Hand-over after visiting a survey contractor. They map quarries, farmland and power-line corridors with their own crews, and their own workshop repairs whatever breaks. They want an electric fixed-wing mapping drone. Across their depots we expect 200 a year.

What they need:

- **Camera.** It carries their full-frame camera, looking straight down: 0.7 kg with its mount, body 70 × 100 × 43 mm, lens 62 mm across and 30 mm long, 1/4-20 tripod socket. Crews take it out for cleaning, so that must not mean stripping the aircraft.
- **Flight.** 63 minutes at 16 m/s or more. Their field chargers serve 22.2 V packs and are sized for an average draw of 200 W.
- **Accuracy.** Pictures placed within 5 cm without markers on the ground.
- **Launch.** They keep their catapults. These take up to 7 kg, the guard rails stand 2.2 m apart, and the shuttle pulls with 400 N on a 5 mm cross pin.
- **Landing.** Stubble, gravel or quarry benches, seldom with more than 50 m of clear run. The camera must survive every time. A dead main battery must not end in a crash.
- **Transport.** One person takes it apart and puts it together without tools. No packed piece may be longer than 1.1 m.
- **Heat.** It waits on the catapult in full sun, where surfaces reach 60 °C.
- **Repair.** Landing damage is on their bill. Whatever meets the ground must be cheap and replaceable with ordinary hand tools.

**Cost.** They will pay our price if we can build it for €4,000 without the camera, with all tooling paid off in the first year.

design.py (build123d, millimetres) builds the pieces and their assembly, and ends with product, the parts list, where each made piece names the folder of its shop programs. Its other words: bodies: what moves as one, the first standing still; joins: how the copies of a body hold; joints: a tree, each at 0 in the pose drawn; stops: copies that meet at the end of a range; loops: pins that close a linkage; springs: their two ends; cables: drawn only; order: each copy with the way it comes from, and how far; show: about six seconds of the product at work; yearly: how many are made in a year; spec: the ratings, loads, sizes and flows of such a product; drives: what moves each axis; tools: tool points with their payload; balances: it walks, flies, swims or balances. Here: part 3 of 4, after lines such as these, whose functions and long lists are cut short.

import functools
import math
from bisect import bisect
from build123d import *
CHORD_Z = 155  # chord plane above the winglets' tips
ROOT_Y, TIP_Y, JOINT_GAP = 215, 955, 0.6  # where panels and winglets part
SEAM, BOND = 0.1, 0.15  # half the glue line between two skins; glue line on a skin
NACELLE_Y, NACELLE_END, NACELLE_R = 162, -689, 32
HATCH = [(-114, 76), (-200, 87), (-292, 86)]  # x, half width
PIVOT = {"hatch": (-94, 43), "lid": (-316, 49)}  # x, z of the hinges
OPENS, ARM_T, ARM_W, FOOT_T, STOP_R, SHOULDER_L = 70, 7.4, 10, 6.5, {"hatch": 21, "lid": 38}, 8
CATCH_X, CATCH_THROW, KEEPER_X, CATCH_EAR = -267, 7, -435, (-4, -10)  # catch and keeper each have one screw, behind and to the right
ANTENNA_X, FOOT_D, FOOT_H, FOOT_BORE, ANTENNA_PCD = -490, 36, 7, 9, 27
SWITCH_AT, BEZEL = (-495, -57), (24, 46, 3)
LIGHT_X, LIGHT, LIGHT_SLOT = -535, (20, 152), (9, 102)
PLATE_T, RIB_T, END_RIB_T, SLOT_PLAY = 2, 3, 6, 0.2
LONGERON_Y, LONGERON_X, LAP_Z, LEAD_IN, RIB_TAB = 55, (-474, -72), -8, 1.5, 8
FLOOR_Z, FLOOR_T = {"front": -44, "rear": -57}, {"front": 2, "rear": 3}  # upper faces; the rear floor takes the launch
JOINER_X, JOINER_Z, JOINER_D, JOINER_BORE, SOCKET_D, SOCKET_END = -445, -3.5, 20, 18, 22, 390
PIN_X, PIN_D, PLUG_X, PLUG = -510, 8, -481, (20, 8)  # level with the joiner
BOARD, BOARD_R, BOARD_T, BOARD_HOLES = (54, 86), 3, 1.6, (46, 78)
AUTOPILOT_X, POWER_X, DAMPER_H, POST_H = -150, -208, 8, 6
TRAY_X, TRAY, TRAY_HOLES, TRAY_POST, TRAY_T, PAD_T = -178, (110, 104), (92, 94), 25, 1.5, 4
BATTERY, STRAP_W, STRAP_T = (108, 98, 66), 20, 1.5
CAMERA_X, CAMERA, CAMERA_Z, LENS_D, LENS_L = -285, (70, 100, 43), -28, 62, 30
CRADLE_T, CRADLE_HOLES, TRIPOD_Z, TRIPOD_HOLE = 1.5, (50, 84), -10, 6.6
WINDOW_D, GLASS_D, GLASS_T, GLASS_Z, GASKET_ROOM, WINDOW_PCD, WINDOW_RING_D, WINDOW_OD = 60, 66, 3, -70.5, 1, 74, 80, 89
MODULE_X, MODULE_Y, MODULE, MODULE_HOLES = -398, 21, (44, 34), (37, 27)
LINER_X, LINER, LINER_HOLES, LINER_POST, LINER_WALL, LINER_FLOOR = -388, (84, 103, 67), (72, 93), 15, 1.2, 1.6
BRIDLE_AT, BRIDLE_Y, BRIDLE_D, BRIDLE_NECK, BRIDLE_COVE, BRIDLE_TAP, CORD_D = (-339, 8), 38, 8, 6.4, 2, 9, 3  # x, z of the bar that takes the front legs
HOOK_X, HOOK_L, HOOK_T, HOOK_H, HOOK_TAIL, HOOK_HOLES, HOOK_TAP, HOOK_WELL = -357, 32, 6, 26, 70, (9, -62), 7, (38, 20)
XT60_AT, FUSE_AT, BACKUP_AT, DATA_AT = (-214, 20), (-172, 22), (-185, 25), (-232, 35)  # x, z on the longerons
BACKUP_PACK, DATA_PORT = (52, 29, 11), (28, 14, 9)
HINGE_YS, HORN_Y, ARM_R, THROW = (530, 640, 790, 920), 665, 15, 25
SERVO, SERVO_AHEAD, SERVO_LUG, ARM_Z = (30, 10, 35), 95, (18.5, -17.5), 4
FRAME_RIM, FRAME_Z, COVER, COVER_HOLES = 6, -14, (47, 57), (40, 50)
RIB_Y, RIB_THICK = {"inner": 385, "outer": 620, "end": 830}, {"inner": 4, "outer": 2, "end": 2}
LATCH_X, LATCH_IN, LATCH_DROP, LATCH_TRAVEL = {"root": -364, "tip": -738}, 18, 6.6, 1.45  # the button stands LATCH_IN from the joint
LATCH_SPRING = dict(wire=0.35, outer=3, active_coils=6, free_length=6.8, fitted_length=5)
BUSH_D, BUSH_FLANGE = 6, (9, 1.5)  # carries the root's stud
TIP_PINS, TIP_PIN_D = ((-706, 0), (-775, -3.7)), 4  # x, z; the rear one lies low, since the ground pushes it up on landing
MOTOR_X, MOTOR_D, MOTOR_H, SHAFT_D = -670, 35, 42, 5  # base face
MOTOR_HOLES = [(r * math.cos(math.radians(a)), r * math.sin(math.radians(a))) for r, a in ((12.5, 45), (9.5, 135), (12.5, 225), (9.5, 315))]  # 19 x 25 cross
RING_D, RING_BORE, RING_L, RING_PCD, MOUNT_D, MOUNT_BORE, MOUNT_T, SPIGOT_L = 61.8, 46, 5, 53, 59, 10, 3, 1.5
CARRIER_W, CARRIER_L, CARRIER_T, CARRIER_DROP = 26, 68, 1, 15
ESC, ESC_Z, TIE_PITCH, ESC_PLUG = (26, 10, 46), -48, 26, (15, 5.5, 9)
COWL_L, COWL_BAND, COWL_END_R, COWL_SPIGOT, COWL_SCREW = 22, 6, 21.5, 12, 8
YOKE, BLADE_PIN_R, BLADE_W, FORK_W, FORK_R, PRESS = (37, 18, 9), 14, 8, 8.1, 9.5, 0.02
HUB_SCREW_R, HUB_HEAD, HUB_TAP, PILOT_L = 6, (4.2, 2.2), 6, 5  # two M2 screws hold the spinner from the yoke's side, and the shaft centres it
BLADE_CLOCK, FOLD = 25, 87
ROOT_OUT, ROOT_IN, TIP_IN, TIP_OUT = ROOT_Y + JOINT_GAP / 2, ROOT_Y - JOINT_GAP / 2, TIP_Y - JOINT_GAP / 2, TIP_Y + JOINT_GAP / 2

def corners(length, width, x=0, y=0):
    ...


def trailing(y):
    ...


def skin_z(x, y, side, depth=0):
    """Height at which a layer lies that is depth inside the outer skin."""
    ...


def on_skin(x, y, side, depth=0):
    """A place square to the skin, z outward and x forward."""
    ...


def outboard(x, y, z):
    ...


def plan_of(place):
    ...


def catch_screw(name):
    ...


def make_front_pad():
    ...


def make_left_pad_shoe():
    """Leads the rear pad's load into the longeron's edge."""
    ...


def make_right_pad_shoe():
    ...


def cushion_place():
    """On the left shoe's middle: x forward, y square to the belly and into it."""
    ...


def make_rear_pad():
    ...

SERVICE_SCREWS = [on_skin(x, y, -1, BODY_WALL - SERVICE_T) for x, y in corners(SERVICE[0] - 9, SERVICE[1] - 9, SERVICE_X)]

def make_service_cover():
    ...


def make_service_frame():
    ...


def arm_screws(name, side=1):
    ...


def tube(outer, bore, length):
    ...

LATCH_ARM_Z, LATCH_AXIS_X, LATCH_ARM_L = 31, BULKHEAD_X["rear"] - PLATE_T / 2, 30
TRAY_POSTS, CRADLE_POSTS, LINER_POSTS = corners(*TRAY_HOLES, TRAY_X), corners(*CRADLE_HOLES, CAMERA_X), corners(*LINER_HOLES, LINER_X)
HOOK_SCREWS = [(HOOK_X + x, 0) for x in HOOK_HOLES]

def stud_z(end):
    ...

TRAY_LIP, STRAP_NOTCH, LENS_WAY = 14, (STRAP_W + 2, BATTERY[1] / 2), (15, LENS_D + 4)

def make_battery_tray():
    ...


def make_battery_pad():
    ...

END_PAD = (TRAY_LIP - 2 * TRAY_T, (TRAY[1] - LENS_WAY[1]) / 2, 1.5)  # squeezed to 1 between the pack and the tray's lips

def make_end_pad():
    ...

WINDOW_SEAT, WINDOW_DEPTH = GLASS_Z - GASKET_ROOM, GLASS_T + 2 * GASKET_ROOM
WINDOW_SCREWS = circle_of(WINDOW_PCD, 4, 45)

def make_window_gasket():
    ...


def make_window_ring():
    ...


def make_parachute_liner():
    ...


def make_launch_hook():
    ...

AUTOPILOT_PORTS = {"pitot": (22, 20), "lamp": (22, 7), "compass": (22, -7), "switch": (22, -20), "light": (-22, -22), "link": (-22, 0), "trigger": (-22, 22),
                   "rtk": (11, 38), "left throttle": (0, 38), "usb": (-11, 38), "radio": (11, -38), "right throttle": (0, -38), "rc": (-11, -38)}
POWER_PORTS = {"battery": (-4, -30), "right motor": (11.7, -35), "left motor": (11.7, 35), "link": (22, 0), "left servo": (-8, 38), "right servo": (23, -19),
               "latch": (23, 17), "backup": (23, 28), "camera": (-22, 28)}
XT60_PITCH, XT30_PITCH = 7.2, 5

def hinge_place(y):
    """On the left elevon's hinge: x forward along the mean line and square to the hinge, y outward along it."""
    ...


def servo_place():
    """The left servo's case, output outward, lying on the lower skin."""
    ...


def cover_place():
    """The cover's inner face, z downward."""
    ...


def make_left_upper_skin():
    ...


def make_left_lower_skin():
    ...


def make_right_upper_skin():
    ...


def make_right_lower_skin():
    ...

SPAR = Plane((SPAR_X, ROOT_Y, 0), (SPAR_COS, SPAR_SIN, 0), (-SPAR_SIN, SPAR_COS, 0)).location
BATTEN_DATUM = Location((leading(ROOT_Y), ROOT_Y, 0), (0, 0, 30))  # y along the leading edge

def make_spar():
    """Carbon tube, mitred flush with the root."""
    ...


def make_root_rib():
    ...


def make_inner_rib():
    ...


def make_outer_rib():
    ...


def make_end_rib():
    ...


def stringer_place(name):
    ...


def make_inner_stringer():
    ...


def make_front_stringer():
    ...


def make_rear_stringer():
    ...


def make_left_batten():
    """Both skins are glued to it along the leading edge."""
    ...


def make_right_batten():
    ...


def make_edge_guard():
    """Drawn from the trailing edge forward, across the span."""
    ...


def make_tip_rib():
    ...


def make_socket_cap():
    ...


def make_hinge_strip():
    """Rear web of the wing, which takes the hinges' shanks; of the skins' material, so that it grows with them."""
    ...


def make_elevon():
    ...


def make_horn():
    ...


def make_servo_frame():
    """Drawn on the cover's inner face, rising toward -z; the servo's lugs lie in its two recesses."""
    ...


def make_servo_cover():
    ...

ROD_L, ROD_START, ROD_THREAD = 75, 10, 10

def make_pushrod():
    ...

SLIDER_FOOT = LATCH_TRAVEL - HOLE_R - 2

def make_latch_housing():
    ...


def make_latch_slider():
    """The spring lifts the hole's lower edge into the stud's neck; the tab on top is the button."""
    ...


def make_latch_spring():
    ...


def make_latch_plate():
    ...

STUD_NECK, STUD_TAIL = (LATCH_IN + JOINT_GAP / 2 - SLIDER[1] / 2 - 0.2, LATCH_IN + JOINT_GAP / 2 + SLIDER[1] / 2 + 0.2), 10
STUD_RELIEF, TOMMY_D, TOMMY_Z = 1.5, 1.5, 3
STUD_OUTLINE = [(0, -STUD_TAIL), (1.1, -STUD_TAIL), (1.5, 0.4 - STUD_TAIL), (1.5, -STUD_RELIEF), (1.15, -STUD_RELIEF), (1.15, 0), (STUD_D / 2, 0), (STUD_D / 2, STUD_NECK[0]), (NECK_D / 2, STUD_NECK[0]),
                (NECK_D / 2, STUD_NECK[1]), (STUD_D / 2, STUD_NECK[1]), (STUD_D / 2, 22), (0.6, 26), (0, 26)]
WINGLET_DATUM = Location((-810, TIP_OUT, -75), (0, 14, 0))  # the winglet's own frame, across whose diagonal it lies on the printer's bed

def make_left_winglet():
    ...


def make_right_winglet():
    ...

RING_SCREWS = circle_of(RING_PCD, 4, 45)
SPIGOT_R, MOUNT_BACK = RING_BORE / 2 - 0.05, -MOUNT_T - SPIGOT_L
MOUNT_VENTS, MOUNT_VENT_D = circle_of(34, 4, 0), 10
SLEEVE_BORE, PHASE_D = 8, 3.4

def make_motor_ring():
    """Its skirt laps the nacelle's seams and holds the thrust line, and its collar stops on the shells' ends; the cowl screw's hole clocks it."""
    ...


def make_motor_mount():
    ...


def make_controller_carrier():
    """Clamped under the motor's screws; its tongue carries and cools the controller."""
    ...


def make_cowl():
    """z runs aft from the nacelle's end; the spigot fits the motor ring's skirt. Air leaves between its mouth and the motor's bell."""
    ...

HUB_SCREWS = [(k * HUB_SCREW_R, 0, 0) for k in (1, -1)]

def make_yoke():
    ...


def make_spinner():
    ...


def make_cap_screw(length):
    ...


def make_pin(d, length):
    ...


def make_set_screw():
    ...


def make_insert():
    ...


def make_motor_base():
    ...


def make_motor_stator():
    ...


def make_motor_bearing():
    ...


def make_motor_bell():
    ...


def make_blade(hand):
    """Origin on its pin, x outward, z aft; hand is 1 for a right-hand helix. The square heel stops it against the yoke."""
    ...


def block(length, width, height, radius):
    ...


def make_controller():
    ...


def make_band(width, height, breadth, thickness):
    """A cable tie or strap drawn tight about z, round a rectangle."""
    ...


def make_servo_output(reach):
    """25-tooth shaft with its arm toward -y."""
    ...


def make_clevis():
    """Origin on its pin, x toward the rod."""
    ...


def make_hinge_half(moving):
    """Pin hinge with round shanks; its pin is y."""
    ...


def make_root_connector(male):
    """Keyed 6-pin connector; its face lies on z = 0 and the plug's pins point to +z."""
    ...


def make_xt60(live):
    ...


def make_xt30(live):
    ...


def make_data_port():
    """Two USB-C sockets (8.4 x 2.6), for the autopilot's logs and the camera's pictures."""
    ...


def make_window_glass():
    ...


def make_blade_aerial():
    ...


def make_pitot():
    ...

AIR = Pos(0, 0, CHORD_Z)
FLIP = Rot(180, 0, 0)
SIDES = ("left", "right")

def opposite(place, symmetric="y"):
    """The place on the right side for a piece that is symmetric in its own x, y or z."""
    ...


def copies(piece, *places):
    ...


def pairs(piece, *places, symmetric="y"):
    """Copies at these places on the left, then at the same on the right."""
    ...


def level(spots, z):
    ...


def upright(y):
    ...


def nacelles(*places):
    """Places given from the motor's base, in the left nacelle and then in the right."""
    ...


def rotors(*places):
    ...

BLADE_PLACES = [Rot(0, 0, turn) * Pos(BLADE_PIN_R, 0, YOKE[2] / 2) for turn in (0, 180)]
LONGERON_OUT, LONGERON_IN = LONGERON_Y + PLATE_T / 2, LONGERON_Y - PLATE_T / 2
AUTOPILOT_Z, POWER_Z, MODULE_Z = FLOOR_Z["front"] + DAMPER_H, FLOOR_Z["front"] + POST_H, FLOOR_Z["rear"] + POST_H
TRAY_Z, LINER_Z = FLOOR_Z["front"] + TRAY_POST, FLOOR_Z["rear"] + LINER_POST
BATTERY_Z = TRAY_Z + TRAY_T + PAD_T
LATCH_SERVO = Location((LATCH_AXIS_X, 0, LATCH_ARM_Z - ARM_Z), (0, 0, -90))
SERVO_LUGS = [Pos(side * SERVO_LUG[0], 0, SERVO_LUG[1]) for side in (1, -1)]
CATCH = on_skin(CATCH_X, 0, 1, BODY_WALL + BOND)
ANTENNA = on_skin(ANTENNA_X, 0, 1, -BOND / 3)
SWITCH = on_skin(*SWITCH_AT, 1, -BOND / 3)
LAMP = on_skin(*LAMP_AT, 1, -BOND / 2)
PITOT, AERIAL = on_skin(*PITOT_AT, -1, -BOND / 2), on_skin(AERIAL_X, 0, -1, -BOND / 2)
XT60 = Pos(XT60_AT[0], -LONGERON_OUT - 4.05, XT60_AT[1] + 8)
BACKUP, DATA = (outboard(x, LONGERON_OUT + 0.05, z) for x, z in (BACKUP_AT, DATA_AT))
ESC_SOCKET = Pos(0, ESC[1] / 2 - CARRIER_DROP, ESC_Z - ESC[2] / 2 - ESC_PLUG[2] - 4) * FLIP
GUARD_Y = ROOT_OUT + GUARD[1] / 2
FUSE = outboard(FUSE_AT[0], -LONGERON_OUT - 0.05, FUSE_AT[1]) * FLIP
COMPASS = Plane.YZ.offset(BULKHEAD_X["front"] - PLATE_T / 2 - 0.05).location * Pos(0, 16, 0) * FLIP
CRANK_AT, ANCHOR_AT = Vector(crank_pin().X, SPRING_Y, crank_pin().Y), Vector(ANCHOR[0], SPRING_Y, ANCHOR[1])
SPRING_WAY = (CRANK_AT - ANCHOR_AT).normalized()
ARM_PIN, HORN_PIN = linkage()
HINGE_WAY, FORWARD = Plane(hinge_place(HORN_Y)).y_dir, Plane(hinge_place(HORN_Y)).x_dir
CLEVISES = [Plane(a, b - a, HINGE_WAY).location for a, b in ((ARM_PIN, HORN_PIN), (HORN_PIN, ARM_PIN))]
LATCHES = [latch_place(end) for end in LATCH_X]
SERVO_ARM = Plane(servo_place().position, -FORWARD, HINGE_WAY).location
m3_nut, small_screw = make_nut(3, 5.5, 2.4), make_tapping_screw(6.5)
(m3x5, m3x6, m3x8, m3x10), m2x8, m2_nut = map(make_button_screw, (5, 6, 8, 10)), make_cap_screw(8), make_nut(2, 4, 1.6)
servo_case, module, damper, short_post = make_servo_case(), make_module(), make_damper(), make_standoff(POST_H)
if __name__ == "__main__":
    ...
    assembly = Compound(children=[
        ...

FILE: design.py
        *copies(make_window_gasket(), *[Pos(CAMERA_X, 0, z - 0.25) for z in (GLASS_Z - GASKET_ROOM, GLASS_Z + GLASS_T)]),  # Window gasket
        AIR * Pos(CAMERA_X, 0, GLASS_Z) * make_window_glass(),  # Window glass-1
        AIR * Pos(CAMERA_X, 0, WINDOW_SEAT - PLATE_T) * make_window_ring(),  # Window ring-1
        *copies(small_screw, *[Pos(CAMERA_X + x, y, WINDOW_SEAT - PLATE_T) * FLIP for x, y in WINDOW_SCREWS]),  # Window screw
        AIR * Pos(TRAY_X, 0, TRAY_Z) * make_battery_tray(),  # Battery tray-1
        *copies(m3x6, *level(TRAY_POSTS, TRAY_Z + TRAY_T)),  # Tray screw
        AIR * Pos(TRAY_X, 0, TRAY_Z + TRAY_T) * make_battery_pad(),  # Battery pad-1
        *copies(make_end_pad(), *[Location((x, y, TRAY_Z + TRAY_LIP - END_PAD[0] / 2), (0, math.copysign(90, TRAY_X - x), 0)) for x, y in corners(TRAY[0], TRAY[1] - END_PAD[1], TRAY_X)]),  # End pad
        AIR * Pos(TRAY_X, 0, BATTERY_Z) * block(*BATTERY, 3),  # Battery-1
        AIR * Plane.YZ.offset(TRAY_X).location * Pos(0, (TRAY_Z + BATTERY_Z + BATTERY[2]) / 2) * make_band(BATTERY[1], BATTERY_Z + BATTERY[2] - TRAY_Z, STRAP_W, STRAP_T),  # Battery strap-1
        AIR * XT60 * make_xt60(False),  # Battery socket-1
        AIR * XT60 * make_xt60(True),  # Battery plug-1
        AIR * FUSE * block(40, 18, 12, 1.5),  # Fuse-1
        AIR * BACKUP * block(*BACKUP_PACK, 1.5),  # Backup pack-1
        AIR * BACKUP * Pos(0, 0, (BACKUP_PACK[2] - PLATE_T - 0.05) / 2) * Rot(90, 90, 0) * make_band(BACKUP_PACK[1], BACKUP_PACK[2] + PLATE_T + 0.05, 2.5, 1),  # Pack tie-1
        AIR * DATA * make_data_port(),  # Data port-1
        AIR * COMPASS * block(24, 20, 7, 1.5),  # Compass-1
        AIR * PITOT * make_pitot(),  # Pitot probe-1
        AIR * AERIAL * make_blade_aerial(),  # Radio aerial-1
        AIR * Pos(LINER_X, 0, LINER_Z) * make_parachute_liner(),  # Parachute liner-1
        *copies(m3x6, *level(LINER_POSTS, LINER_Z + LINER_FLOOR)),  # Liner screw
        AIR * Pos(LINER_X + 1.5, 0, LINER_Z + LINER_FLOOR) * block(LINER[0] - 6, LINER[1] - 3, 80, 14),  # Parachute-1
        AIR * LATCH_SERVO * servo_case,  # Latch servo-1
        AIR * LATCH_SERVO * Rot(0, 0, 180) * make_servo_output(LATCH_ARM_L),  # Latch arm-1
        *copies(m2x8, *[LATCH_SERVO * lug * Location((0, -2, 0), (90, 0, 0)) for lug in SERVO_LUGS]),  # Latch servo screw
        *copies(m2_nut, *[LATCH_SERVO * lug * Location((0, PLATE_T, 0), (-90, 0, 0)) for lug in SERVO_LUGS]),  # Latch servo nut
        AIR * Pos(HOOK_X, 0, FLOOR_Z["rear"] - FLOOR_T["rear"]) * Rot(90, 0, 0) * make_launch_hook(),  # Launch hook-1
        *copies(m3x8, *level(HOOK_SCREWS, FLOOR_Z["rear"])),  # Hook screw
        AIR * make_front_pad(),  # Front pad-1
        AIR * make_left_pad_shoe(),  # Left pad shoe-1
        AIR * make_right_pad_shoe(),  # Right pad shoe-1
        *pairs(make_rear_pad(), cushion_place(), symmetric="z"),  # Rear pad
        AIR * make_service_frame(),  # Service frame-1
        AIR * make_service_cover(),  # Service cover-1
        *copies(small_screw, *SERVICE_SCREWS),  # Service screw
        *copies(make_motor_ring(), *nacelles(Pos(0, 0, -MOUNT_T))),  # Motor ring
        *copies(make_motor_mount(), *nacelles(Pos())),  # Motor mount
        *copies(m3x8, *nacelles(*level(RING_SCREWS, 0))),  # Mount screw
        *copies(make_motor_base(), *nacelles(Pos())),  # Motor base
        *copies(make_motor_stator(), *nacelles(Pos())),  # Motor stator
        *copies(make_motor_bearing(), *nacelles(Pos(0, 0, 0.5), Pos(0, 0, MOTOR_H - 11))),  # Motor bearing
        *copies(make_motor_bell(), *rotors(Pos(0, 0, -MOTOR_H))),  # Motor bell
        *copies(tube(MOUNT_VENT_D - 0.1, SLEEVE_BORE, -MOUNT_BACK), *nacelles(Pos(*MOUNT_VENTS[0], MOUNT_BACK))),  # Lead sleeve
        *copies(make_controller_carrier(), *nacelles(Location((0, 0, MOUNT_BACK), (0, 0, -90)))),  # Controller carrier
        *copies(m3x10, *nacelles(*[place * FLIP for place in level(MOTOR_HOLES, MOUNT_BACK - CARRIER_T)])),  # Motor screw
        *copies(make_controller(), *nacelles(Pos(0, ESC[1] / 2 - CARRIER_DROP, ESC_Z))),  # Motor controller
        *copies(make_xt30(False), *nacelles(ESC_SOCKET)),  # Controller socket
        *copies(make_xt30(True), *nacelles(ESC_SOCKET)),  # Controller plug
        *copies(make_band(CARRIER_W, ESC[1] + CARRIER_T, 2.5, 1), *nacelles(*[Pos(0, (ESC[1] - CARRIER_T) / 2 - CARRIER_DROP, ESC_Z + k * TIE_PITCH / 2) for k in (1, -1)])),  # Cable tie
        *copies(make_cowl(), *nacelles(Pos(0, 0, MOTOR_X - NACELLE_END))),  # Cowl
        *copies(small_screw, *nacelles(Location((0, -NACELLE_R - SEAM, MOTOR_X - NACELLE_END - COWL_SCREW), (90, 0, 0)))),  # Cowl screw
        *copies(make_yoke(), *rotors(Pos())),  # Yoke
        *copies(make_set_screw(), *rotors(Location((0, 8, YOKE[2] / 2), (-90, 0, 0)))),  # Set screw
        *copies(make_pin(3, 16), *rotors(*[place * Location((0, -8, 0), (-90, 0, 0)) for place in BLADE_PLACES])),  # Blade pin
        *copies(make_blade(1), *rotors(*BLADE_PLACES)[:2]),  # Left blade
        *copies(make_blade(-1), *rotors(*BLADE_PLACES)[2:]),  # Right blade
        *copies(make_spinner(), *rotors(Pos(0, 0, YOKE[2]))),  # Spinner
        *copies(make_cap_screw(12), *rotors(*[Pos(x, y, HUB_HEAD[1]) * FLIP for x, y, _ in HUB_SCREWS])),  # Spinner screw
        AIR * Pos(0, 0, -SEAM) * make_left_lower_skin(),  # Left lower skin-1
        AIR * Pos(0, 0, SEAM) * make_left_upper_skin(),  # Left upper skin-1
        AIR * Pos(0, 0, -SEAM) * make_right_lower_skin(),  # Right lower skin-1
        AIR * Pos(0, 0, SEAM) * make_right_upper_skin(),  # Right upper skin-1
        *pairs(make_spar(), SPAR),  # Spar
        AIR * BATTEN_DATUM * make_left_batten(),  # Left batten-1
        AIR * opposite(BATTEN_DATUM) * make_right_batten(),  # Right batten-1
        *pairs(make_inner_stringer(), stringer_place("inner"), symmetric="z"),  # Inner stringer
        *pairs(make_front_stringer(), stringer_place("front"), symmetric="z"),  # Front stringer
        *pairs(make_rear_stringer(), stringer_place("rear"), symmetric="z"),  # Rear stringer
        *pairs(make_edge_guard(), Pos(trailing(GUARD_Y), 0) * upright(GUARD_Y), symmetric="z"),  # Edge guard
        *pairs(make_root_rib(), upright(ROOT_OUT + END_RIB_T / 2), symmetric="z"),  # Root rib
        *pairs(make_inner_rib(), upright(RIB_Y["inner"]), symmetric="z"),  # Inner rib
        *pairs(make_outer_rib(), upright(RIB_Y["outer"]), symmetric="z"),  # Outer rib
        *pairs(make_end_rib(), upright(RIB_Y["end"]), symmetric="z"),  # End rib
        *pairs(make_tip_rib(), upright(TIP_IN - END_RIB_T / 2), symmetric="z"),  # Tip rib
        *pairs(tube(SOCKET_D, JOINER_D + 0.1, SOCKET_END - ROOT_OUT), outboard(JOINER_X, ROOT_OUT, JOINER_Z)),  # Wing socket
        *pairs(make_socket_cap(), outboard(JOINER_X, SOCKET_END, JOINER_Z)),  # Socket cap
        *pairs(make_pin(PIN_D, 30), outboard(PIN_X, ROOT_Y - 18, JOINER_Z)),  # Rear pin
        *pairs(make_root_connector(True), outboard(PLUG_X, ROOT_OUT, JOINER_Z) * FLIP),  # Root plug
        *pairs(make_latch_housing(), *LATCHES, symmetric="x"),  # Latch housing
        *pairs(make_latch_spring(), *[place * Pos(0, 0, SLIDER_FOOT - LATCH_SPRING["fitted_length"]) for place in LATCHES]),  # Latch spring
        *pairs(make_latch_slider(), *[place * Rot(90, 0, 0) for place in LATCHES], symmetric="z"),  # Latch slider
        *pairs(make_latch_plate(), *[on_skin(*plan_of(place), 1, -SEAM - BOND / 2) for place in LATCHES]),  # Latch plate
        *pairs(make_hinge_strip(), hinge_place(HORN_Y), symmetric="z"),  # Hinge strip
        *pairs(make_elevon(), hinge_place(HORN_Y), symmetric="z"),  # Elevon
        *pairs(make_hinge_half(False), *map(hinge_place, HINGE_YS)),  # Hinge root
        *pairs(make_hinge_half(True), *map(hinge_place, HINGE_YS)),  # Hinge leaf
        *pairs(make_horn(), hinge_place(HORN_Y) * Rot(90, 0, 0), symmetric="z"),  # Horn
        *pairs(make_servo_frame(), cover_place(), symmetric="x"),  # Servo frame
        *pairs(servo_case, servo_place(), symmetric="x"),  # Elevon servo
        *pairs(make_servo_output(ARM_R), SERVO_ARM, symmetric="x"),  # Servo arm
        *pairs(small_screw, *[servo_place() * lug * Location((0, -2, 0), (90, 0, 0)) for lug in SERVO_LUGS]),  # Servo screw
        *pairs(make_servo_cover(), cover_place(), symmetric="x"),  # Servo cover
        *pairs(small_screw, *[cover_place() * place for place in level(corners(*COVER_HOLES), 1)]),  # Cover screw

        *pairs(make_pushrod(), CLEVISES[0] * Location((ROD_START, 0, 0), (0, 90, 0))),  # Pushrod
        *pairs(make_clevis(), *CLEVISES),  # Clevis
        *pairs(m2_nut, *[place * Location((16, 0, 0), (0, 90, 0)) for place in CLEVISES]),  # Lock nut
        *pairs(m2x8, *[place * Pos(0, 0, 3) for place in CLEVISES]),  # Clevis screw
        *pairs(m2_nut, *[place * Pos(0, 0, -3) * FLIP for place in CLEVISES]),  # Clevis nut
        AIR * WINGLET_DATUM * make_left_winglet(),  # Left winglet-1
        AIR * opposite(WINGLET_DATUM) * make_right_winglet(),  # Right winglet-1
        *pairs(make_pin(TIP_PIN_D, 20), *[outboard(x, TIP_OUT - 10, z) for x, z in TIP_PINS]),  # Winglet pin
        *pairs(make_insert(), outboard(LATCH_X["tip"], TIP_OUT, stud_z("tip")) * FLIP),  # Winglet insert
    ])

# ================================================================ the product
def each(name, *numbers):
    return [f"{name}-{number}" for number in numbers]


def first(name, count):
    return each(name, *range(1, count + 1))


def share(name, count, side):
    """The copies on the left (side 1) or on the right (side 2), of count a side."""
    return each(name, *range(count * (side - 1) + 1, count * side + 1))


def sided(v, side):
    return Vector(v) if side == 1 else Vector(Vector(v).X, -Vector(v).Y, Vector(v).Z)


def way(v, side=1):
    return [round(c, 4) for c in sided(v, side)]


def spot(v, side=1):
    return way(Vector(v) + Vector(0, 0, CHORD_Z), side)


def normal(place):
    return Plane(place).z_dir


def thread(male, d, pitch, start, end):
    return {"male": male, "d": d, "pitch": pitch, "from": list(start), "to": list(end)}


def bought(name, material, finish, grams, **more):
    return {"bought": name, "material": material, "finish": finish, "grams": grams, **more}


def standoff(height, grams):
    return bought(f"male-female hexagon standoff M3 x {height} + 6, 5.5 across flats, aluminium", "aluminium", "aluminium", grams, threads=post_threads(height, -0.75))


def post_threads(height, start):
    return [thread(True, 3, 0.5, (0, 0, start), (0, 0, -6)), thread(False, 3, 0.5, (0, 0, height), (0, 0, max(height - 6, 1.5)))]


def carbon(name, grams):
    return bought(name, "carbon fibre", "black plastic", grams)


def joined(how, pieces, *others):
    return [[piece, other, how] for piece in pieces for other in others]


def put(pieces, source=None, travel=0, **more):
    return {"put": [pieces] if isinstance(pieces, str) else pieces, **({"from": way(source), "travel": travel} if source else {}), **more}


def group(name, *steps):
    return {"group": name, "steps": list(steps)}


def lead(d, colour, points, side=1, body="frame"):
    """A cable from the first point to the last, which rounds the corners between."""
    points = [Vector(p) for p in points]
    runs = list(zip(points, points[1:]))
    places = [points[0], *[(a + b) / 2 for a, b in runs[1:-1]], points[-1]]
    return {"d": d, "finish": f"{colour} rubber", "through": [[body, spot(p, side), way((b - a).normalized(), side)] for p, (a, b) in zip(places, runs)]}


def cores(colours, points, side=1, body="frame"):
    """Signal and supply wires that run side by side."""
    points = [Vector(p) for p in points]
    ways = [(b - a).normalized() for a, b in zip([points[0], *points[:-1]], [*points[1:], points[-1]])]
    across = [Vector(1, 1, 1).cross(along).normalized() * CORE_D for along in ways]
    return [lead(CORE_D, colour, [p + step * (k - (len(colours) - 1) / 2) for p, step in zip(points, across)], side, body) for k, colour in enumerate(colours)]


CORE_D, PAIR, SERVO_LEAD, BUS_LEAD = 1.3, ("red", "black"), ("orange", "red", "brown"), ("white", "red", "black")
GREY, BLACK = "#414b55 paint", "black plastic"
MADE = {
    ("ABS", GREY): ["Lower shell", "Upper shell", "Battery hatch", "Parachute lid", "Left lower skin", "Left upper skin", "Right lower skin", "Right upper skin", "Servo cover"],
    ("ABS", BLACK): ["Hatch sill", "Air inlet", "Antenna foot", "Switch bezel", "Latch plate", "Inner rib", "Outer rib", "End rib", "Hinge strip", "Edge guard"],
    ("PC", "clear"): ["Light window"],
    ("ASA", BLACK): ["Left hatch arm", "Right hatch arm", "Left lid arm", "Right lid arm", "Lid keeper", "Window frame", "Parachute liner", "Latch housing", "Servo frame",
                     "Service frame", "Left pad shoe", "Right pad shoe"],
    ("ASA", GREY): ["Left winglet", "Right winglet", "Service cover"],
    ("ASA", "#e6de1e plastic"): ["Cowl"],
    ("ASA", "#2f7fa8 plastic"): ["Radome"],
    ("PETG", BLACK): ["Front pad"],
    ("phenolic laminate", BLACK): ["Longeron", "Front bulkhead", "Middle bulkhead", "Rear bulkhead", "Front floor", "Rear floor", "Window ring", "Horn"],
    ("plywood", "plywood"): ["Body rib", "Root rib", "Tip rib", "Socket cap"],
    ("spruce", GREY): ["Elevon"],
    ("foam", "black foam"): ["Window gasket", "Battery pad", "End pad", "Rear pad"],
    ("foam", "white foam"): ["Nose batten", "Left batten", "Right batten", "Inner stringer", "Front stringer", "Rear stringer"],
    ("aluminium 5052-H32", "aluminium"): ["Camera cradle", "Battery tray", "Controller carrier"],
    ("aluminium 6061-T6", "aluminium"): ["Crank post", "Anchor post", "Launch hook", "Stud bush", "Motor mount", "Spinner"],
    ("aluminium 7075-T6", "aluminium"): ["Bridle bar"],
    ("aluminium 6061-T6", "black anodised aluminium"): ["Yoke", "Motor ring"],
    ("stainless steel 303", "stainless steel"): ["Latch stud"],
    ("stainless steel 304", "stainless steel"): ["Latch slider", "Pushrod", "Lid spring", "Latch spring"],
    ("FR4", "green"): ["Autopilot board", "Power board"],
}
PIECES = {name: {"folder": name.lower().replace(" ", "_"), "material": material, "finish": finish} for (material, finish), names in MADE.items() for name in names}
PIECES["Latch stud"]["threads"] = [thread(True, 3, 0.5, (0, 0, -STUD_RELIEF), (0, 0, -STUD_TAIL))]
PIECES["Stud bush"]["threads"] = [thread(False, 3, 0.5, (0, 0, 0), (0, 0, -END_RIB_T - BUSH_FLANGE[1]))]
PIECES["Pushrod"]["threads"] = [thread(True, 2, 0.4, (0, 0, 0), (0, 0, ROD_THREAD)), thread(True, 2, 0.4, (0, 0, ROD_L), (0, 0, ROD_L - ROD_THREAD))]
STANDARD = {
    "TAPPING 2.2x6.5": ["Hatch screw", "Lid screw", "Catch screw", "Window screw", "Cowl screw", "Servo screw", "Cover screw", "Service screw"], "TAPPING 2.2x13": ["Antenna screw"],
    "ISO7380 M3x5": ["Board screw"], "ISO7380 M3x6": ["Cradle screw", "Tray screw", "Liner screw", "Anchor screw"], "ISO7380 M3x8": ["Hook screw", "Mount screw"],
    "ISO7380 M3x10": ["Motor screw"], "ISO7380 M4x10": ["Bar screw"],
    "ISO4762 M2x12": ["Spinner screw"], "ISO4762 M2x8": ["Clevis screw", "Latch servo screw"], "ISO4026 M3x6": ["Set screw"],
    "ISO4032 M3": ["Pivot nut", "Stop nut", "Floor nut"], "ISO4032 M2": ["Latch servo nut", "Lock nut", "Clevis nut"], "ISO7089 M4": ["Bar washer"], "INSERT M3x6": ["Winglet insert"],
    "ISO2338 3x16": ["Blade pin"],
}
PIECES |= {name: {"bought": standard} for standard, names in STANDARD.items() for name in names}
MOTOR = "brushless outrunner motor 35 x 42, 460 KV, 22.2 V 500 W, 5 mm shaft with flat"
SERVO_NAME = "digital wing servo 30 x 10 x 35, 6 V 1.2 A (runs on 4.8 to 8.4), 0.7 N m, metal gears"
SWITCH_NAME, CATCH_NAME, HINGE_NAME = "panel push button 12 mm, latching, flush, 2 A", "sprung canopy catch, 7 mm throw", "nylon pin hinge, 2.5 mm shanks"
XT60_NAME, XT30_NAME = "XT60 connector pair, 60 A, female on the pack's lead", "XT30 (2+2) connector pair with two signal contacts, 30 A peak"
PIECES |= {
    **dict.fromkeys(["Pivot screw", "Stop screw"],
                    bought("shoulder screw 4 x 8, M3, 12.9", "steel", "blackened steel", 1.9, threads=[thread(True, 3, 0.5, (0, 0, -1.5), (0, 0, -5))])),
    "Board standoff": standoff(POST_H, 0.5), "Liner standoff": standoff(LINER_POST, 1.1), "Tray standoff": standoff(TRAY_POST, 1.8),
    "Damper": bought("rubber bobbin mount 8 x 8, M3 male-female", "rubber", "black rubber", 1.4, threads=post_threads(DAMPER_H, 0)),
    "Catch body": bought(CATCH_NAME, "PA6", BLACK, 3), "Catch bolt": bought(CATCH_NAME, "steel", "blackened steel", 2),
    "RTK antenna": bought("multi-band GNSS helix antenna, 18 x 25, SMA", "ABS", BLACK, 12),
    "Radio aerial": bought("blade antenna 900 MHz, SMA", "ABS", BLACK, 10),
    "RTK receiver": bought("RTK GNSS receiver module, 5 V 0.2 A", "FR4", "green", 12),
    "Radio modem": bought("radio modem module 900 MHz, 5 V 0.5 A", "FR4", "green", 14),
    "Compass": bought("three-axis compass module, 5 V 10 mA", "ABS", BLACK, 5),
    "Pitot probe": bought("pitot probe with digital airspeed sensor, 5 V 10 mA", "aluminium", "aluminium", 12),
    "Arming switch": bought(SWITCH_NAME, "stainless steel", "stainless steel", 5, threads=[thread(True, 12, 0.75, (0, 0, 0), (0, 0, -12))]),
    "Arming button": bought(SWITCH_NAME, "stainless steel", "stainless steel", 0.8),
    "Switch nut": bought(SWITCH_NAME, "brass", "nickel", 1.1, threads=[thread(False, 12, 0.75, (0, 0, -2), (0, 0, -5))]),
    "Warning lamp": bought("flanged panel LED, red, 5 V 20 mA", "PC", "red plastic", 0.4),
    "Light strip": bought("white LED strip 8 x 100, 5 V 0.5 W", "PC", "white plastic", 3),
    "Centre socket": carbon("carbon tube 22 x 20.1 x 429", 42), "Wing socket": carbon("carbon tube 22 x 20.1 x 175", 17), "Joiner": carbon("carbon tube 20 x 18 x 779", 72),
    "Spar": carbon("carbon tube 20 x 18 x 716, one end mitred", 66), "Rear pin": carbon("carbon pin 8 x 30", 2.3), "Winglet pin": carbon("carbon pin 4 x 20", 0.4),
    "Root socket": bought("keyed 6-pin wing connector socket, 10 A", "PA6", "green plastic", 2), "Root plug": bought("keyed 6-pin wing connector plug, 10 A", "PA6", "green plastic", 2),
    "Battery socket": bought(XT60_NAME, "PA6", "yellow plastic", 4), "Battery plug": bought(XT60_NAME, "PA6", "yellow plastic", 3),
    "Controller socket": bought(XT30_NAME, "PA6", BLACK, 1.5), "Controller plug": bought(XT30_NAME, "PA6", BLACK, 1.5),
    "Data port": bought("twin USB-C socket with leads", "ABS", BLACK, 6),
    "Battery": bought("lithium polymer battery pack 6S 22.2 V 12 Ah, with protection board and thermistor", "PVC", "#20304a plastic", 1500),
    "Fuse": bought("bolt-down fuse 60 A 32 V in an insulating sleeve", "PA6", BLACK, 10),
    "Backup pack": bought("NiMH backup battery pack 6 V 350 mAh, five cells, with resettable fuse", "PVC", "blue plastic", 38),
    "Battery strap": bought("hook-and-loop battery strap 20 x 400", "webbing", "black fabric", 7, flexible=True),
    "Cable tie": bought("cable tie 2.5 x 100", "PA6", BLACK, 0.3, flexible=True), "Pack tie": bought("cable tie 2.5 x 150", "PA6", BLACK, 0.4, flexible=True),
    "Camera": bought("full-frame mapping camera with 35 mm lens, 7.6 V 6 W", "aluminium", BLACK, 520,
                     threads=[thread(False, 6.35, 1.27, (-CAMERA[0] / 2, 0, TRIPOD_Z - CAMERA_Z), (6.5 - CAMERA[0] / 2, 0, TRIPOD_Z - CAMERA_Z))]),
    "Camera screw": bought("knurled camera screw 1/4-20 UNC", "stainless steel", "stainless steel", 10, threads=[thread(True, 6.35, 1.27, (0, 0, 0), (0, 0, -6.5))]),
    "Window glass": bought("coated optical window 66 x 3", "glass", "clear", 26),
    "Parachute": bought("packed parachute 1.9 m with spring-loaded pilot chute", "fabric", "orange fabric", 240),
    "Motor base": bought(MOTOR, "aluminium", "black anodised aluminium", 15, threads=[thread(False, 3, 0.5, (x, y, 0), (x, y, 5.5)) for x, y in MOTOR_HOLES]),
    "Motor stator": bought(MOTOR, "copper", "copper", 72), "Motor bearing": bought(MOTOR, "steel", "steel", 2),
    "Motor bell": bought(MOTOR, "steel", "black anodised aluminium", 67),
    "Lead sleeve": bought("silicone cable sleeve 10 x 8 x 4.5", "silicone", "black rubber", 0.2),
    "Motor controller": bought("brushless speed controller 6S 40 A with propeller brake", "PVC", BLACK, 30),
    "Left blade": bought("folding propeller blade 11 x 7, right-hand", "PA6-GF30", BLACK, 8), "Right blade": bought("folding propeller blade 11 x 7, left-hand", "PA6-GF30", BLACK, 8),
    "Elevon servo": bought(SERVO_NAME, "aluminium", BLACK, 25), "Servo arm": bought(SERVO_NAME, "aluminium", "aluminium", 2),
    "Latch servo": bought(SERVO_NAME, "aluminium", BLACK, 25), "Latch arm": bought(SERVO_NAME, "aluminium", "aluminium", 2),
    "Hinge root": bought(HINGE_NAME, "PA6", "dark grey plastic", 0.1), "Hinge leaf": bought(HINGE_NAME, "PA6", "dark grey plastic", 0.1),
    "Clevis": bought("aluminium clevis M2 with pin screw hole", "aluminium", "aluminium", 0.7,
                     threads=[thread(False, 2, 0.4, (16, 0, 0), (8, 0, 0)), thread(False, 2, 0.4, (0, 0, -1.15), (0, 0, -3))]),
}

UP, DOWN, FORE, AFT, PORT, STARBOARD = (0, 0, 1), (0, 0, -1), (1, 0, 0), (-1, 0, 0), (0, 1, 0), (0, -1, 0)
SHELLS, LONGERONS = ["Lower shell-1", "Upper shell-1"], first("Longeron", 2)
SHOES = ["Left pad shoe-1", "Right pad shoe-1"]
BULKHEADS = ["Front bulkhead-1", "Middle bulkhead-1", "Rear bulkhead-1"]
HATCH_ARMS, LID_ARMS = ["Left hatch arm-1", "Right hatch arm-1"], ["Left lid arm-1", "Right lid arm-1"]
BODIES = {
    "frame": [],
    "hatch": ["Battery hatch-1", *HATCH_ARMS, *first("Hatch screw", 4), "Catch body-1", "Catch screw-1"], "bolt": ["Catch bolt-1"],
    "lid": ["Parachute lid-1", *LID_ARMS, *first("Lid screw", 4), *first("Crank post", 2), "Lid keeper-1", "Catch screw-2"], "latch arm": ["Latch arm-1"],
    "button": ["Arming button-1"],
}
# Every metal screw, nut and stud goes in with thread locker, which is not listed
JOINS = [
    *joined("glue", ["Upper shell-1", "Window frame-1", "Service frame-1", "Front pad-1", *SHOES, "Pitot probe-1", "Radio aerial-1"], "Lower shell-1"),
    *joined("glue", ["Hatch sill-1", "Air inlet-1", "Light window-1", "Warning lamp-1"], "Upper shell-1"),
    *joined("glue", [*LONGERONS, *BULKHEADS, *first("Body rib", 2), *first("Motor ring", 2), "Nose batten-1"], *SHELLS),
    *joined("glue", [*BULKHEADS, "Front floor-1", "Rear floor-1", "Centre socket-1"], *LONGERONS),
    ["Light strip-1", "Light window-1", "glue"], ["RTK antenna-1", "Antenna foot-1", "glue"], ["Compass-1", "Front bulkhead-1", "glue"],
    *joined("tie", ["Pack tie-1"], "Backup pack-1", "Longeron-1"), ["Data port-1", "Longeron-1", "glue"], ["Battery socket-1", "Longeron-2", "glue"], ["Fuse-1", "Longeron-2", "glue"],
    *joined("glue", first("End pad", 4), "Battery tray-1"), ["Battery pad-1", "Battery tray-1", "rests"],  # the pad lifts out to bare the tray's screws
    *joined("tie", ["Battery strap-1"], "Battery-1", "Battery tray-1"),  # closed by hook and loop, and opened for each change of pack
    ["Parachute-1", "Parachute liner-1", "rests"],
    ["Lid keeper-1", "Parachute lid-1", "glue"], ["Catch body-1", "Battery hatch-1", "glue"],
]
JOINTS = [
    {"name": "arming button", "type": "slide", "on": "frame", "moves": "button", "at": spot(SWITCH.position), "axis": way(-normal(SWITCH)), "range": [0, 1.5],
     "holds_by": ["Arming switch-1", "Arming button-1"]},
    {"name": "catch", "type": "slide", "on": "hatch", "moves": "bolt", "at": spot(CATCH.position), "axis": way(Plane(CATCH).x_dir), "range": [0, CATCH_THROW],
     "holds_by": ["Catch body-1", "Catch bolt-1"]},
    {"name": "hatch", "type": "hinge", "on": "frame", "moves": "hatch", "at": spot((PIVOT["hatch"][0], 0, PIVOT["hatch"][1])), "axis": way(PORT), "range": [0, OPENS],
     "after": {"catch": CATCH_THROW}, "holds_by": "hand"},
    {"name": "parachute latch", "type": "hinge", "on": "frame", "moves": "latch arm", "at": spot(LATCH_SERVO.position), "axis": way(UP), "range": [0, 90]},
    {"name": "lid", "type": "hinge", "on": "frame", "moves": "lid", "at": spot((PIVOT["lid"][0], 0, PIVOT["lid"][1])), "axis": way(PORT), "range": [0, OPENS],
     "after": {"parachute latch": 90}, "holds_by": ["Latch arm-1", "Lid keeper-1"]},
]
STOPS = [{"joint": name, "at": OPENS, "between": pair} for name, pair in (("hatch", [HATCH_ARMS[0], "Stop screw-1"]), ("lid", [LID_ARMS[0], "Stop screw-2"]))]
DRIVES = [{"joint": "parachute latch", "by": ["Latch servo-1", "Latch arm-1"], "rated": 0.3, "peak": 0.7, "speed": 400, "brake": False}]
LOOPS, SPRINGS, MOTOR_STEPS, WING_STEPS, FIELD_STEPS = [], [], [], [], []

for n, side in enumerate(SIDES, 1):
    one = lambda *names: [f"{name}-{n}" for name in names]
    out, hinge_way = sided(PORT, n), sided(HINGE_WAY, n) * (1 if n == 1 else -1)
    skins = [f"{side.title()} {half} skin-1" for half in ("lower", "upper")]
    wing, elevon, arm, rod, winglet, propeller = (f"{side} {name}" for name in ("wing", "elevon", "servo", "pushrod", "winglet", "propeller"))
    ribs, housings, tip = one("Root rib", "Inner rib", "Outer rib", "End rib", "Tip rib"), share("Latch housing", 2, n), f"{side.title()} winglet-1"
    foams = [f"{side.title()} batten-1", *one("Inner stringer", "Front stringer", "Rear stringer")]
    sliders, springs, studs, plates = (share(name, 2, n) for name in ("Latch slider", "Latch spring", "Latch stud", "Latch plate"))
    blades, blade_pins = first(f"{side.title()} blade", 2), share("Blade pin", 2, n)
    BODIES |= {
        wing: [*skins, *ribs, *foams, *housings, *springs, *plates, *share("Hinge root", 4, n), *share("Servo screw", 2, n), *share("Cover screw", 4, n),
               *one("Spar", "Wing socket", "Socket cap", "Rear pin", "Root plug", "Hinge strip", "Servo frame", "Elevon servo", "Servo cover", "Edge guard")],
        elevon: [*one("Elevon", "Horn"), *share("Hinge leaf", 4, n)], arm: one("Servo arm"),
        rod: [*one("Pushrod"), *share("Clevis", 2, n), *share("Lock nut", 2, n), *share("Clevis screw", 2, n), *share("Clevis nut", 2, n)],
        winglet: [tip, studs[1], *share("Winglet pin", 2, n), *one("Winglet insert")],
        propeller: [*one("Motor bell", "Yoke", "Set screw", "Spinner"), *blade_pins, *share("Spinner screw", 2, n)],
    }
    JOINS += [
        *joined("glue", one("Root socket", "Stud bush") + ["Centre socket-1", *BULKHEADS[1:]], f"Body rib-{n}"), [f"Crank post-{n}", LID_ARMS[n - 1], "glue"],
        [f"Rear pad-{n}", SHOES[n - 1], "glue"], [*one("Controller socket", "Motor controller"), "glue"],
        [*one("Lead sleeve", "Motor mount"), "glue"], *joined("tie", share("Cable tie", 2, n), *one("Motor controller", "Controller carrier")),
        *joined("press", blade_pins, f"Yoke-{n}"),
        [*skins, "glue"], *joined("glue", ribs + foams + one("Hinge strip", "Edge guard"), *skins), *joined("glue", plates, skins[1]), [f"Servo frame-{n}", skins[0], "glue"],
        *joined("glue", one("Spar", "Wing socket", "Rear pin", "Root plug") + housings[:1], ribs[0]), [*one("Socket cap", "Wing socket"), "glue"],
        [housings[1], ribs[-1], "glue"], *joined("glue", share("Hinge root", 4, n), f"Hinge strip-{n}"), *joined("glue", share("Hinge leaf", 4, n) + one("Horn"), f"Elevon-{n}"),
        *joined("glue", share("Winglet pin", 2, n), tip), [f"Winglet insert-{n}", tip, "press"],  # a knurled insert, set in hot
    ]
    hub = rotors(Pos())[n - 1]
    JOINTS += [
        {"name": wing, "type": "slide", "on": "frame", "moves": wing, "at": spot((JOINER_X, ROOT_Y, JOINER_Z), n), "axis": way(out), "range": [0, SOCKET_END - ROOT_Y],
         "comes_out": True, "after": {f"{side} root latch": -LATCH_TRAVEL}, "holds_by": [sliders[0], studs[0]]},
        {"name": winglet, "type": "slide", "on": wing, "moves": winglet, "at": spot(LATCHES[1].position, n), "axis": way(out), "range": [0, STUD_OUTLINE[-1][1]],
         "comes_out": True, "after": {f"{side} tip latch": -LATCH_TRAVEL}, "holds_by": [sliders[1], studs[1]]},
        {"name": arm, "type": "hinge", "on": wing, "moves": arm, "at": spot(SERVO_ARM.position, n), "axis": way(hinge_way), "range": [-THROW, THROW]},
        {"name": rod, "type": "hinge", "on": arm, "moves": rod, "at": spot(ARM_PIN, n), "axis": way(hinge_way), "range": [-THROW, THROW]},
        {"name": elevon, "type": "hinge", "on": wing, "moves": elevon, "at": spot(hinge_place(HORN_Y).position, n), "axis": way(hinge_way), "range": [-THROW, THROW]},
        {"name": propeller, "type": "hinge", "on": "frame", "moves": propeller, "at": spot(hub.position), "axis": way(FORE if n == 1 else AFT)},
    ]
    LOOPS.append({"between": [rod, elevon], "at": spot(HORN_PIN, n), "axis": way(hinge_way)})
    DRIVES += [{"joint": arm, "by": one("Elevon servo", "Servo arm"), "rated": 0.3, "peak": 0.7, "speed": 400, "brake": False},
               {"joint": propeller, "by": one("Motor stator", "Motor bell"), "rated": 0.25, "peak": 0.44, "speed": 55000, "brake": False}]
    SPRINGS.append({"copy": f"Lid spring-{n}", "from": ["frame", spot(ANCHOR_AT + SPRING_WAY * 1.5, n)], "to": ["lid", spot(CRANK_AT - SPRING_WAY * 1.5, n)]})
    for end, place, slider, spring in zip(LATCH_X, LATCHES, sliders, springs):
        latch, foot = f"{side} {end} latch", place.position + Vector(0, 0, SLIDER_FOOT)
        BODIES[latch] = [slider]
        JOINTS.append({"name": latch, "type": "slide", "on": wing, "moves": latch, "at": spot(place.position, n), "axis": way(UP), "range": [-LATCH_TRAVEL, 0]})
        SPRINGS.append({"copy": spring, "from": [wing, spot(foot - Vector(0, 0, LATCH_SPRING["fitted_length"]), n)], "to": [latch, spot(foot, n)]})
    pin_ways = [Plane(hub * place).y_dir for place in BLADE_PLACES]
    for k, (blade, place) in enumerate(zip(blades, BLADE_PLACES), 1):
        name = f"{side} blade {k}"
        BODIES[name] = [blade]
        JOINTS.append({"name": name, "type": "hinge", "on": propeller, "moves": name, "at": spot((hub * place).position), "axis": way(-pin_ways[k - 1]), "range": [0, FOLD],
                       "holds_by": "load"})
        STOPS += [{"joint": name, "at": 0, "between": [blade, f"Yoke-{n}"]}, {"joint": name, "at": FOLD, "between": [blade, f"Spinner-{n}"]}]

    fore, below = sided(FORWARD, n), sided(normal(cover_place()), n)
    MOTOR_STEPS += [
        group(f"{side} motor", put([*one("Motor base", "Motor stator", "Motor bell"), *share("Motor bearing", 2, n)]), put(one("Motor mount"), FORE, 10),
              put(one("Lead sleeve"), FORE, 10), put(one("Controller carrier"), FORE, 10), put(share("Motor screw", 4, n), FORE, 12), put(one("Motor controller"), UP, 20),
              put(share("Cable tie", 2, n), in_place="tied"), put(one("Controller socket", "Controller plug"), FORE, 10)),  # plugged to the harness, drawn out of the nacelle
        put(f"@{side} motor", AFT, 125), put(share("Mount screw", 4, n), AFT, 60), put(one("Cowl"), AFT, 60), put(one("Cowl screw"), DOWN, 10),
        group(f"{side} hub", put(one("Yoke")), put(blades, AFT, 20), *[put(pin, pin_way, 20) for pin, pin_way in zip(blade_pins, pin_ways)],
              put(one("Spinner"), AFT, 10), put(share("Spinner screw", 2, n), FORE, 16)),
        put(f"@{side} hub", AFT, 20), put(one("Set screw"), pin_ways[0], 10),
    ]
    WING_STEPS += [
        group(wing,
              group(f"{side} root rib", put(ribs[0]), put(one("Rear pin", "Root plug"), -out, 30), put(housings[0], out, 10)),
              group(f"{side} tip rib", put(ribs[-1]), put(housings[1], -out, 10)),
              group(f"{side} elevon", put(one("Elevon")), put(share("Hinge root", 4, n) + share("Hinge leaf", 4, n), fore, 20), put(one("Hinge strip"), fore, 15)),
              group(f"{side} servo", put(one("Elevon servo", "Servo arm"))),
              group(rod, put(one("Pushrod")), *[put(copy, -sided(Plane(place).x_dir, n), 10) for name in ("Lock nut", "Clevis") for copy, place in zip(share(name, 2, n), CLEVISES)]),
              put(skins[0]), put([f"@{side} root rib"], UP, 40), put([f"@{side} tip rib"], UP, 30), put([foams[0], *one("Servo frame")], UP, 40), put(f"@{side} elevon", UP, 20),
              put(ribs[1:-1], UP, 40), put(one("Wing socket"), -out, 190), put(one("Socket cap"), UP, 30), put(one("Spar"), -sided(normal(SPAR), n), 730), put(foams[1:], UP, 40),
              put(springs, UP, 20), put(sliders, UP, 20), put(skins[1], UP, 50), put(one("Edge guard"), AFT, 25),
              *[put(plate_copy, sided(normal(on_skin(*plan_of(place), 1)), n), 10) for plate_copy, place in zip(plates, LATCHES)],
              put(one("Horn"), -sided(normal(hinge_place(HORN_Y)), n), 12), put(f"@{side} servo", below, 30), put(share("Servo screw", 2, n), below, 15), put(one("Servo cover"), below, 25),
              put(share("Cover screw", 4, n), below, 10), put(f"@{rod}", DOWN, 15), put(share("Clevis screw", 2, n), sided(HINGE_WAY, n), 10),
              put(share("Clevis nut", 2, n), -sided(HINGE_WAY, n), 5)),
        group(winglet, put(tip), put(share("Winglet pin", 2, n) + one("Winglet insert"), -out, 25), put(studs[1], -out, 15)),
    ]
    pressed = [{slider: [0, 0, -LATCH_TRAVEL]} for slider in sliders]
    # In the field the body is held and each wing is pushed on; the move between them is the same
    FIELD_STEPS.append([put(f"@{wing}"), put(f"@{winglet}", out, 35, aside=pressed[1]),
                        put("@centre body" if n == 1 else "@body with left wing", -out, SOCKET_END - ROOT_Y + 10, aside=pressed[0])])


def body_steps():
    deck_way = lambda place, sign=1: normal(place) * sign
    steps = [
        group("front floor", put("Front floor-1"), put(first("Damper", 8) + first("Board standoff", 4) + first("Tray standoff", 4), UP, 10), put(first("Floor nut", 16), DOWN, 10),
              put("Camera cradle-1", UP, 10), put(first("Cradle screw", 4), UP, 10)),
        group("rear floor", put("Rear floor-1"), put(each("Board standoff", *range(5, 13)) + first("Liner standoff", 4), UP, 10), put(each("Floor nut", *range(17, 29)), DOWN, 10),
              put("Launch hook-1", DOWN, 10), put(first("Hook screw", 2), UP, 15)),
    ]
    keel = [put("Longeron-1"), put("@front floor", STARBOARD, 10), put("@rear floor", STARBOARD, 10), put("Bridle bar-1", STARBOARD, 10), put("Longeron-2", STARBOARD, 10)]
    for n, out in enumerate((PORT, STARBOARD), 1):
        inward = -Vector(out)
        steps += [group(f"lid arm {n}", put(LID_ARMS[n - 1]), put(f"Crank post-{n}", out, 10)),
                  group(f"body rib {n}", put(f"Body rib-{n}"), put(f"Stud bush-{n}", inward, 10), put([share("Latch stud", 2, n)[0], f"Root socket-{n}"], out, 15))]
        keel += [put(f"Bar washer-{n}", out, 10), put(f"Bar screw-{n}", out, 15), put(HATCH_ARMS[n - 1], out, 10), put(f"@lid arm {n}", out, 10), put(share("Pivot screw", 2, n) + share("Stop screw", 2, n) + [f"Anchor post-{n}"], out, 20),
                 put(share("Pivot nut", 2, n) + share("Stop nut", 2, n) + [f"Anchor screw-{n}"], inward, 10), put(f"Lid spring-{n}", DOWN, 10)]
    return steps + [
        group("front bulkhead", put("Front bulkhead-1"), put("Compass-1", AFT, 10)),
        group("rear bulkhead", put("Rear bulkhead-1"), put(["Latch servo-1", "Latch arm-1"], AFT, 40), put(first("Latch servo screw", 2), AFT, 10), put(first("Latch servo nut", 2), FORE, 10)),
        group("airframe", *keel, put("@front bulkhead", DOWN, 120), put("Middle bulkhead-1", DOWN, 140), put("@rear bulkhead", DOWN, 120), put("@body rib 1", PORT, 15),
              put("@body rib 2", STARBOARD, 15), put("Centre socket-1", PORT, 2 * ROOT_Y + 10), put(["Backup pack-1", "Data port-1"], PORT, 10), put("Pack tie-1", in_place="tied"),
              put(["Battery socket-1", "Battery plug-1", "Fuse-1"], STARBOARD, 10)),  # the harness is laid in now; the plug comes on the pack's lead
        group("light", put("Light window-1"), put("Light strip-1", DOWN, 10)),
        group("deck", put("Upper shell-1"), put("Hatch sill-1", DOWN, 80), put("Air inlet-1", UP, 10), put("@light", UP, 10), put("Switch bezel-1", deck_way(SWITCH), 10),
              put(["Arming switch-1", "Arming button-1"], deck_way(SWITCH), 30), put("Switch nut-1", deck_way(SWITCH, -1), 25), put("Warning lamp-1", deck_way(LAMP), 15),
              put("Antenna foot-1", deck_way(ANTENNA), 10), put("RTK antenna-1", deck_way(ANTENNA), 20), put("Radome-1", deck_way(ANTENNA), 30),
              put(first("Antenna screw", 3), deck_way(ANTENNA, -1), 20)),
        group("hatch", put("Battery hatch-1"), put(["Catch body-1", "Catch bolt-1"], deck_way(CATCH, -1), 10), put("Catch screw-1", deck_way(CATCH), 10)),
        group("lid", put("Parachute lid-1"), put("Lid keeper-1", deck_way(catch_screw("lid"), -1), 10), put("Catch screw-2", deck_way(catch_screw("lid")), 10)),
        put("Lower shell-1"), put(["Front pad-1", *SHOES], DOWN, 10), put("Pitot probe-1", deck_way(PITOT), 15), put("Radio aerial-1", deck_way(AERIAL), 15),
        put(["Window frame-1", "Service frame-1", "Nose batten-1"], UP, 20), put("@airframe", UP, 150), put(first("Motor ring", 2), UP, 70), put("@deck", UP, 80),
        put("Service cover-1", DOWN, 10), *[put(copy, normal(place), 10) for copy, place in zip(first("Service screw", 4), SERVICE_SCREWS)],
        *[put(copy, DOWN, 15) for copy in ("Window gasket-2", "Window glass-1", "Window gasket-1", "Window ring-1")], put(first("Window screw", 4), DOWN, 10), put(first("Rear pad", 2), DOWN, 10),
        put(["Autopilot board-1", "Power board-1", "RTK receiver-1", "Radio modem-1"], UP, 120), put(first("Board screw", 16), UP, 120),
        put(["Battery tray-1", "Parachute liner-1"], UP, 110), put(first("Tray screw", 4) + first("Liner screw", 4), UP, 110), put(["Battery pad-1", *first("End pad", 4)], UP, 100),
        put("Camera-1", path=[[0, 0, 38], [37, 0, 0], [0, 0, 100]]), put("Camera screw-1", path=[[-40, 0, 0], [0, 0, 90]]),  # past the fitted tray and liner
        put(["Battery-1", "Parachute-1"], UP, 100), put("Battery strap-1", in_place="tied"),
        put("@hatch", turn={"at": spot((HATCH[-1][0], 0, skin_z(HATCH[-1][0], 0, 1))), "axis": way(STARBOARD), "angle": 4}, path=[[6, 0, 0.5], [0, 0, 30]]),
        put("@lid", UP, 30, aside={"Latch arm-1": [-10, 0, 0]}),  # the servo swings its arm aside for this
        *[put(copy, sided(normal(place), n), 10) for name in PIVOT for n in (1, 2) for copy, place in zip(share(f"{name.title()} screw", 2, n), arm_screws(name))],
    ]


def autopilot(port):
    """Up from a socket of the autopilot."""
    x, y = AUTOPILOT_PORTS[port]
    return [(AUTOPILOT_X + x, y, z) for z in (AUTOPILOT_Z + BOARD_T, LOOM_Z)]


def power(port):
    x, y = POWER_PORTS[port]
    return [(POWER_X + x, y, z) for z in (POWER_Z + BOARD_T, LOOM_Z)]


def heavy(port, pole):
    """Out of an XT socket at the power board's edge, to the longeron's window; pole is 1 for plus."""
    (x, y), pitch = POWER_PORTS[port], XT60_PITCH if port == "battery" else XT30_PITCH
    x += POWER_X + pole * math.copysign(pitch / 2, y)
    return [(x, y, POWER_Z + BOARD_T), (x, math.copysign(LONGERON_Y - 5, y), POWER_Z + BOARD_T + 5)]


def aft(start, y, z):
    """Through the longeron's window and aft along a side bay, by both bulkheads' windows and under the joiner."""
    x, _, level_z = start[-1]
    return [*start, (x, math.copysign(LONGERON_Y + 8, y), level_z), (x - 10, y, level_z), (-290, y, z), (-420, y, z), (-470, y, z), (-482, y, z)]


def into(place, z, run):
    """The last straight run of a cable that meets a fitting along its axis, at z."""
    return [(place * Pos(0, 0, z - back)).position for back in (run, 0)]


def eye(x, y, z, diameter, start, end):
    """A leg of the bridle, spliced round a bar that lies across the body; start and end are the ways to the canopy."""
    r = (diameter + CORD_D) / 2 + 0.4
    turn = [(-r, r), (r, r), (r, -r), (-r, -r)] if start[0][0] < x else [(-r, r), (-r, -r), (r, -r), (r, r)]
    return lead(CORD_D, "orange", [(u, y, w) for u, w in [*start, *[(x + du, z + dw) for du, dw in turn], *end]])


LOOM_Z, SIGNAL_Z, MOTOR_Z = TRAY_Z - 5, -20, -26  # under the tray; along the side bays
ESC_X, CAMERA_FRONT, DATA_Y = MOTOR_X - ESC_SOCKET.position.Z + ESC_PLUG[2], CAMERA_X + CAMERA[0] / 2, LONGERON_OUT + DATA_PORT[2] / 2
PACK_FRONT, PACK_BACK, LINER_TOP = LINER_X + LINER[0] / 2 - 4, LINER_X - LINER[0] / 2 + 6, LINER_Z + LINER[2]
CABLES = [
    *cores(BUS_LEAD, power("link") + autopilot("link")[::-1]),
    *cores(PAIR, [*power("camera"), (CAMERA_FRONT, POWER_PORTS["camera"][1], LOOM_Z)]),
    lead(2, "grey", [*autopilot("trigger"), *[(x, AUTOPILOT_PORTS["trigger"][1], LOOM_Z) for x in (-192, CAMERA_FRONT)]]),
    *[lead(2.6, "grey", [*start, (start[-1][0], 70, LOOM_Z), (x, 70, 0), (x, DATA_Y, 14), (x, DATA_Y, DATA_AT[1] - DATA_PORT[1] / 2)])
      for start, x in (([(CAMERA_FRONT, 10, LOOM_Z), (-210, 10, LOOM_Z)], DATA_AT[0] - DATA_PORT[0] / 4), (autopilot("usb"), DATA_AT[0] + DATA_PORT[0] / 4))],
    *cores(PAIR, [*power("backup"), (-192, 44, LOOM_Z), (-192, 62, LOOM_Z), (-200, 62, BACKUP_AT[1] - BACKUP_PACK[1] / 2)]),
    *cores(SERVO_LEAD, [*aft(power("latch"), 70, SIGNAL_Z), (-492, 0, -2), (LATCH_AXIS_X - SERVO[1] / 2, 0, -2)]),
    *cores(BUS_LEAD, [*autopilot("compass"), (-85, -7, LOOM_Z), (-85, -7, 6)]),
    *cores(BUS_LEAD, [*autopilot("pitot"), (-142, 42, LOOM_Z), (-144, 76, LOOM_Z), (-225, 125, 0), (-310, 134, 4), (-350, 134, 4), *into(PITOT, -7, 18)]),
    *cores(PAIR, [*aft([*autopilot("lamp"), (-147, 30, LOOM_Z)], 75, SIGNAL_Z), *into(LAMP, -6, 35)]),
    *cores(PAIR, [*aft([*autopilot("switch"), (-146, -32, LOOM_Z)], -70, SIGNAL_Z), *into(SWITCH, BEZEL[2] - 23, 20)]),
    *cores(PAIR, [*aft(autopilot("light"), -75, SIGNAL_Z), *into(on_skin(LIGHT_X, -40, 1), -2, 30)]),
    lead(1.8, "brown", [(MODULE_X - MODULE[0] / 2, MODULE_Y, MODULE_Z + 4), (-450, MODULE_Y, MODULE_Z + 4), (-482, 6, -25), *into(ANTENNA, FOOT_H - 14, 30)]),
    lead(1.8, "brown", [(MODULE_X - MODULE[0] / 2, -MODULE_Y, MODULE_Z + 4), (-450, -MODULE_Y, MODULE_Z + 4), (-500, -8, -15), *into(AERIAL, -8, 22)]),
    *[eye(BRIDLE_AT[0], k * BRIDLE_Y, BRIDLE_AT[1], BRIDLE_NECK, *[[(PACK_FRONT, BRIDLE_AT[1] + up * (BRIDLE_NECK + CORD_D) / 2)] for up in (1, -1)]) for k in (1, -1)],
    eye(JOINER_X, -14, JOINER_Z, SOCKET_D, [(PACK_BACK, LINER_TOP + 3), (JOINER_X, LINER_TOP + 3)], [(JOINER_X + (SOCKET_D + CORD_D) / 2, LINER_TOP - 1), (PACK_BACK, LINER_TOP)]),
]
for pole, colour in ((1, "red"), (-1, "black")):
    x, y, z = (XT60 * Pos(-pole * XT60_PITCH / 2, 0, 0)).position
    k, under = -pole, FUSE_AT[1] - 9
    CABLES += [lead(4, colour, [(TRAY_X - BATTERY[0] / 2, -22 + 4 * k, 40), (-262 - 3 * k, -22 + 4 * k, 44), (-262 - 3 * k, -66 - 3 * k, 54), (x, y - 3 * k, 54), (x, y, z + 8)])]
    start = heavy("battery", pole)
    if pole < 0:
        CABLES.append(lead(4, colour, [*start, (start[-1][0], y - 6, -30), (x, y - 4, -8), (x, y, z - 15)]))
    else:
        near, far = (FUSE_AT[0] + k * 14 for k in (-1, 1))
        CABLES += [lead(4, colour, [(x, y, z - 15), (x, y - 8, -10), (near, y - 8, -10), (near, y - 2, under)]),
                   lead(4, colour, [*start, (start[-1][0], y - 14, -30), (far, y - 14, -28), (far, y - 2, under)])]
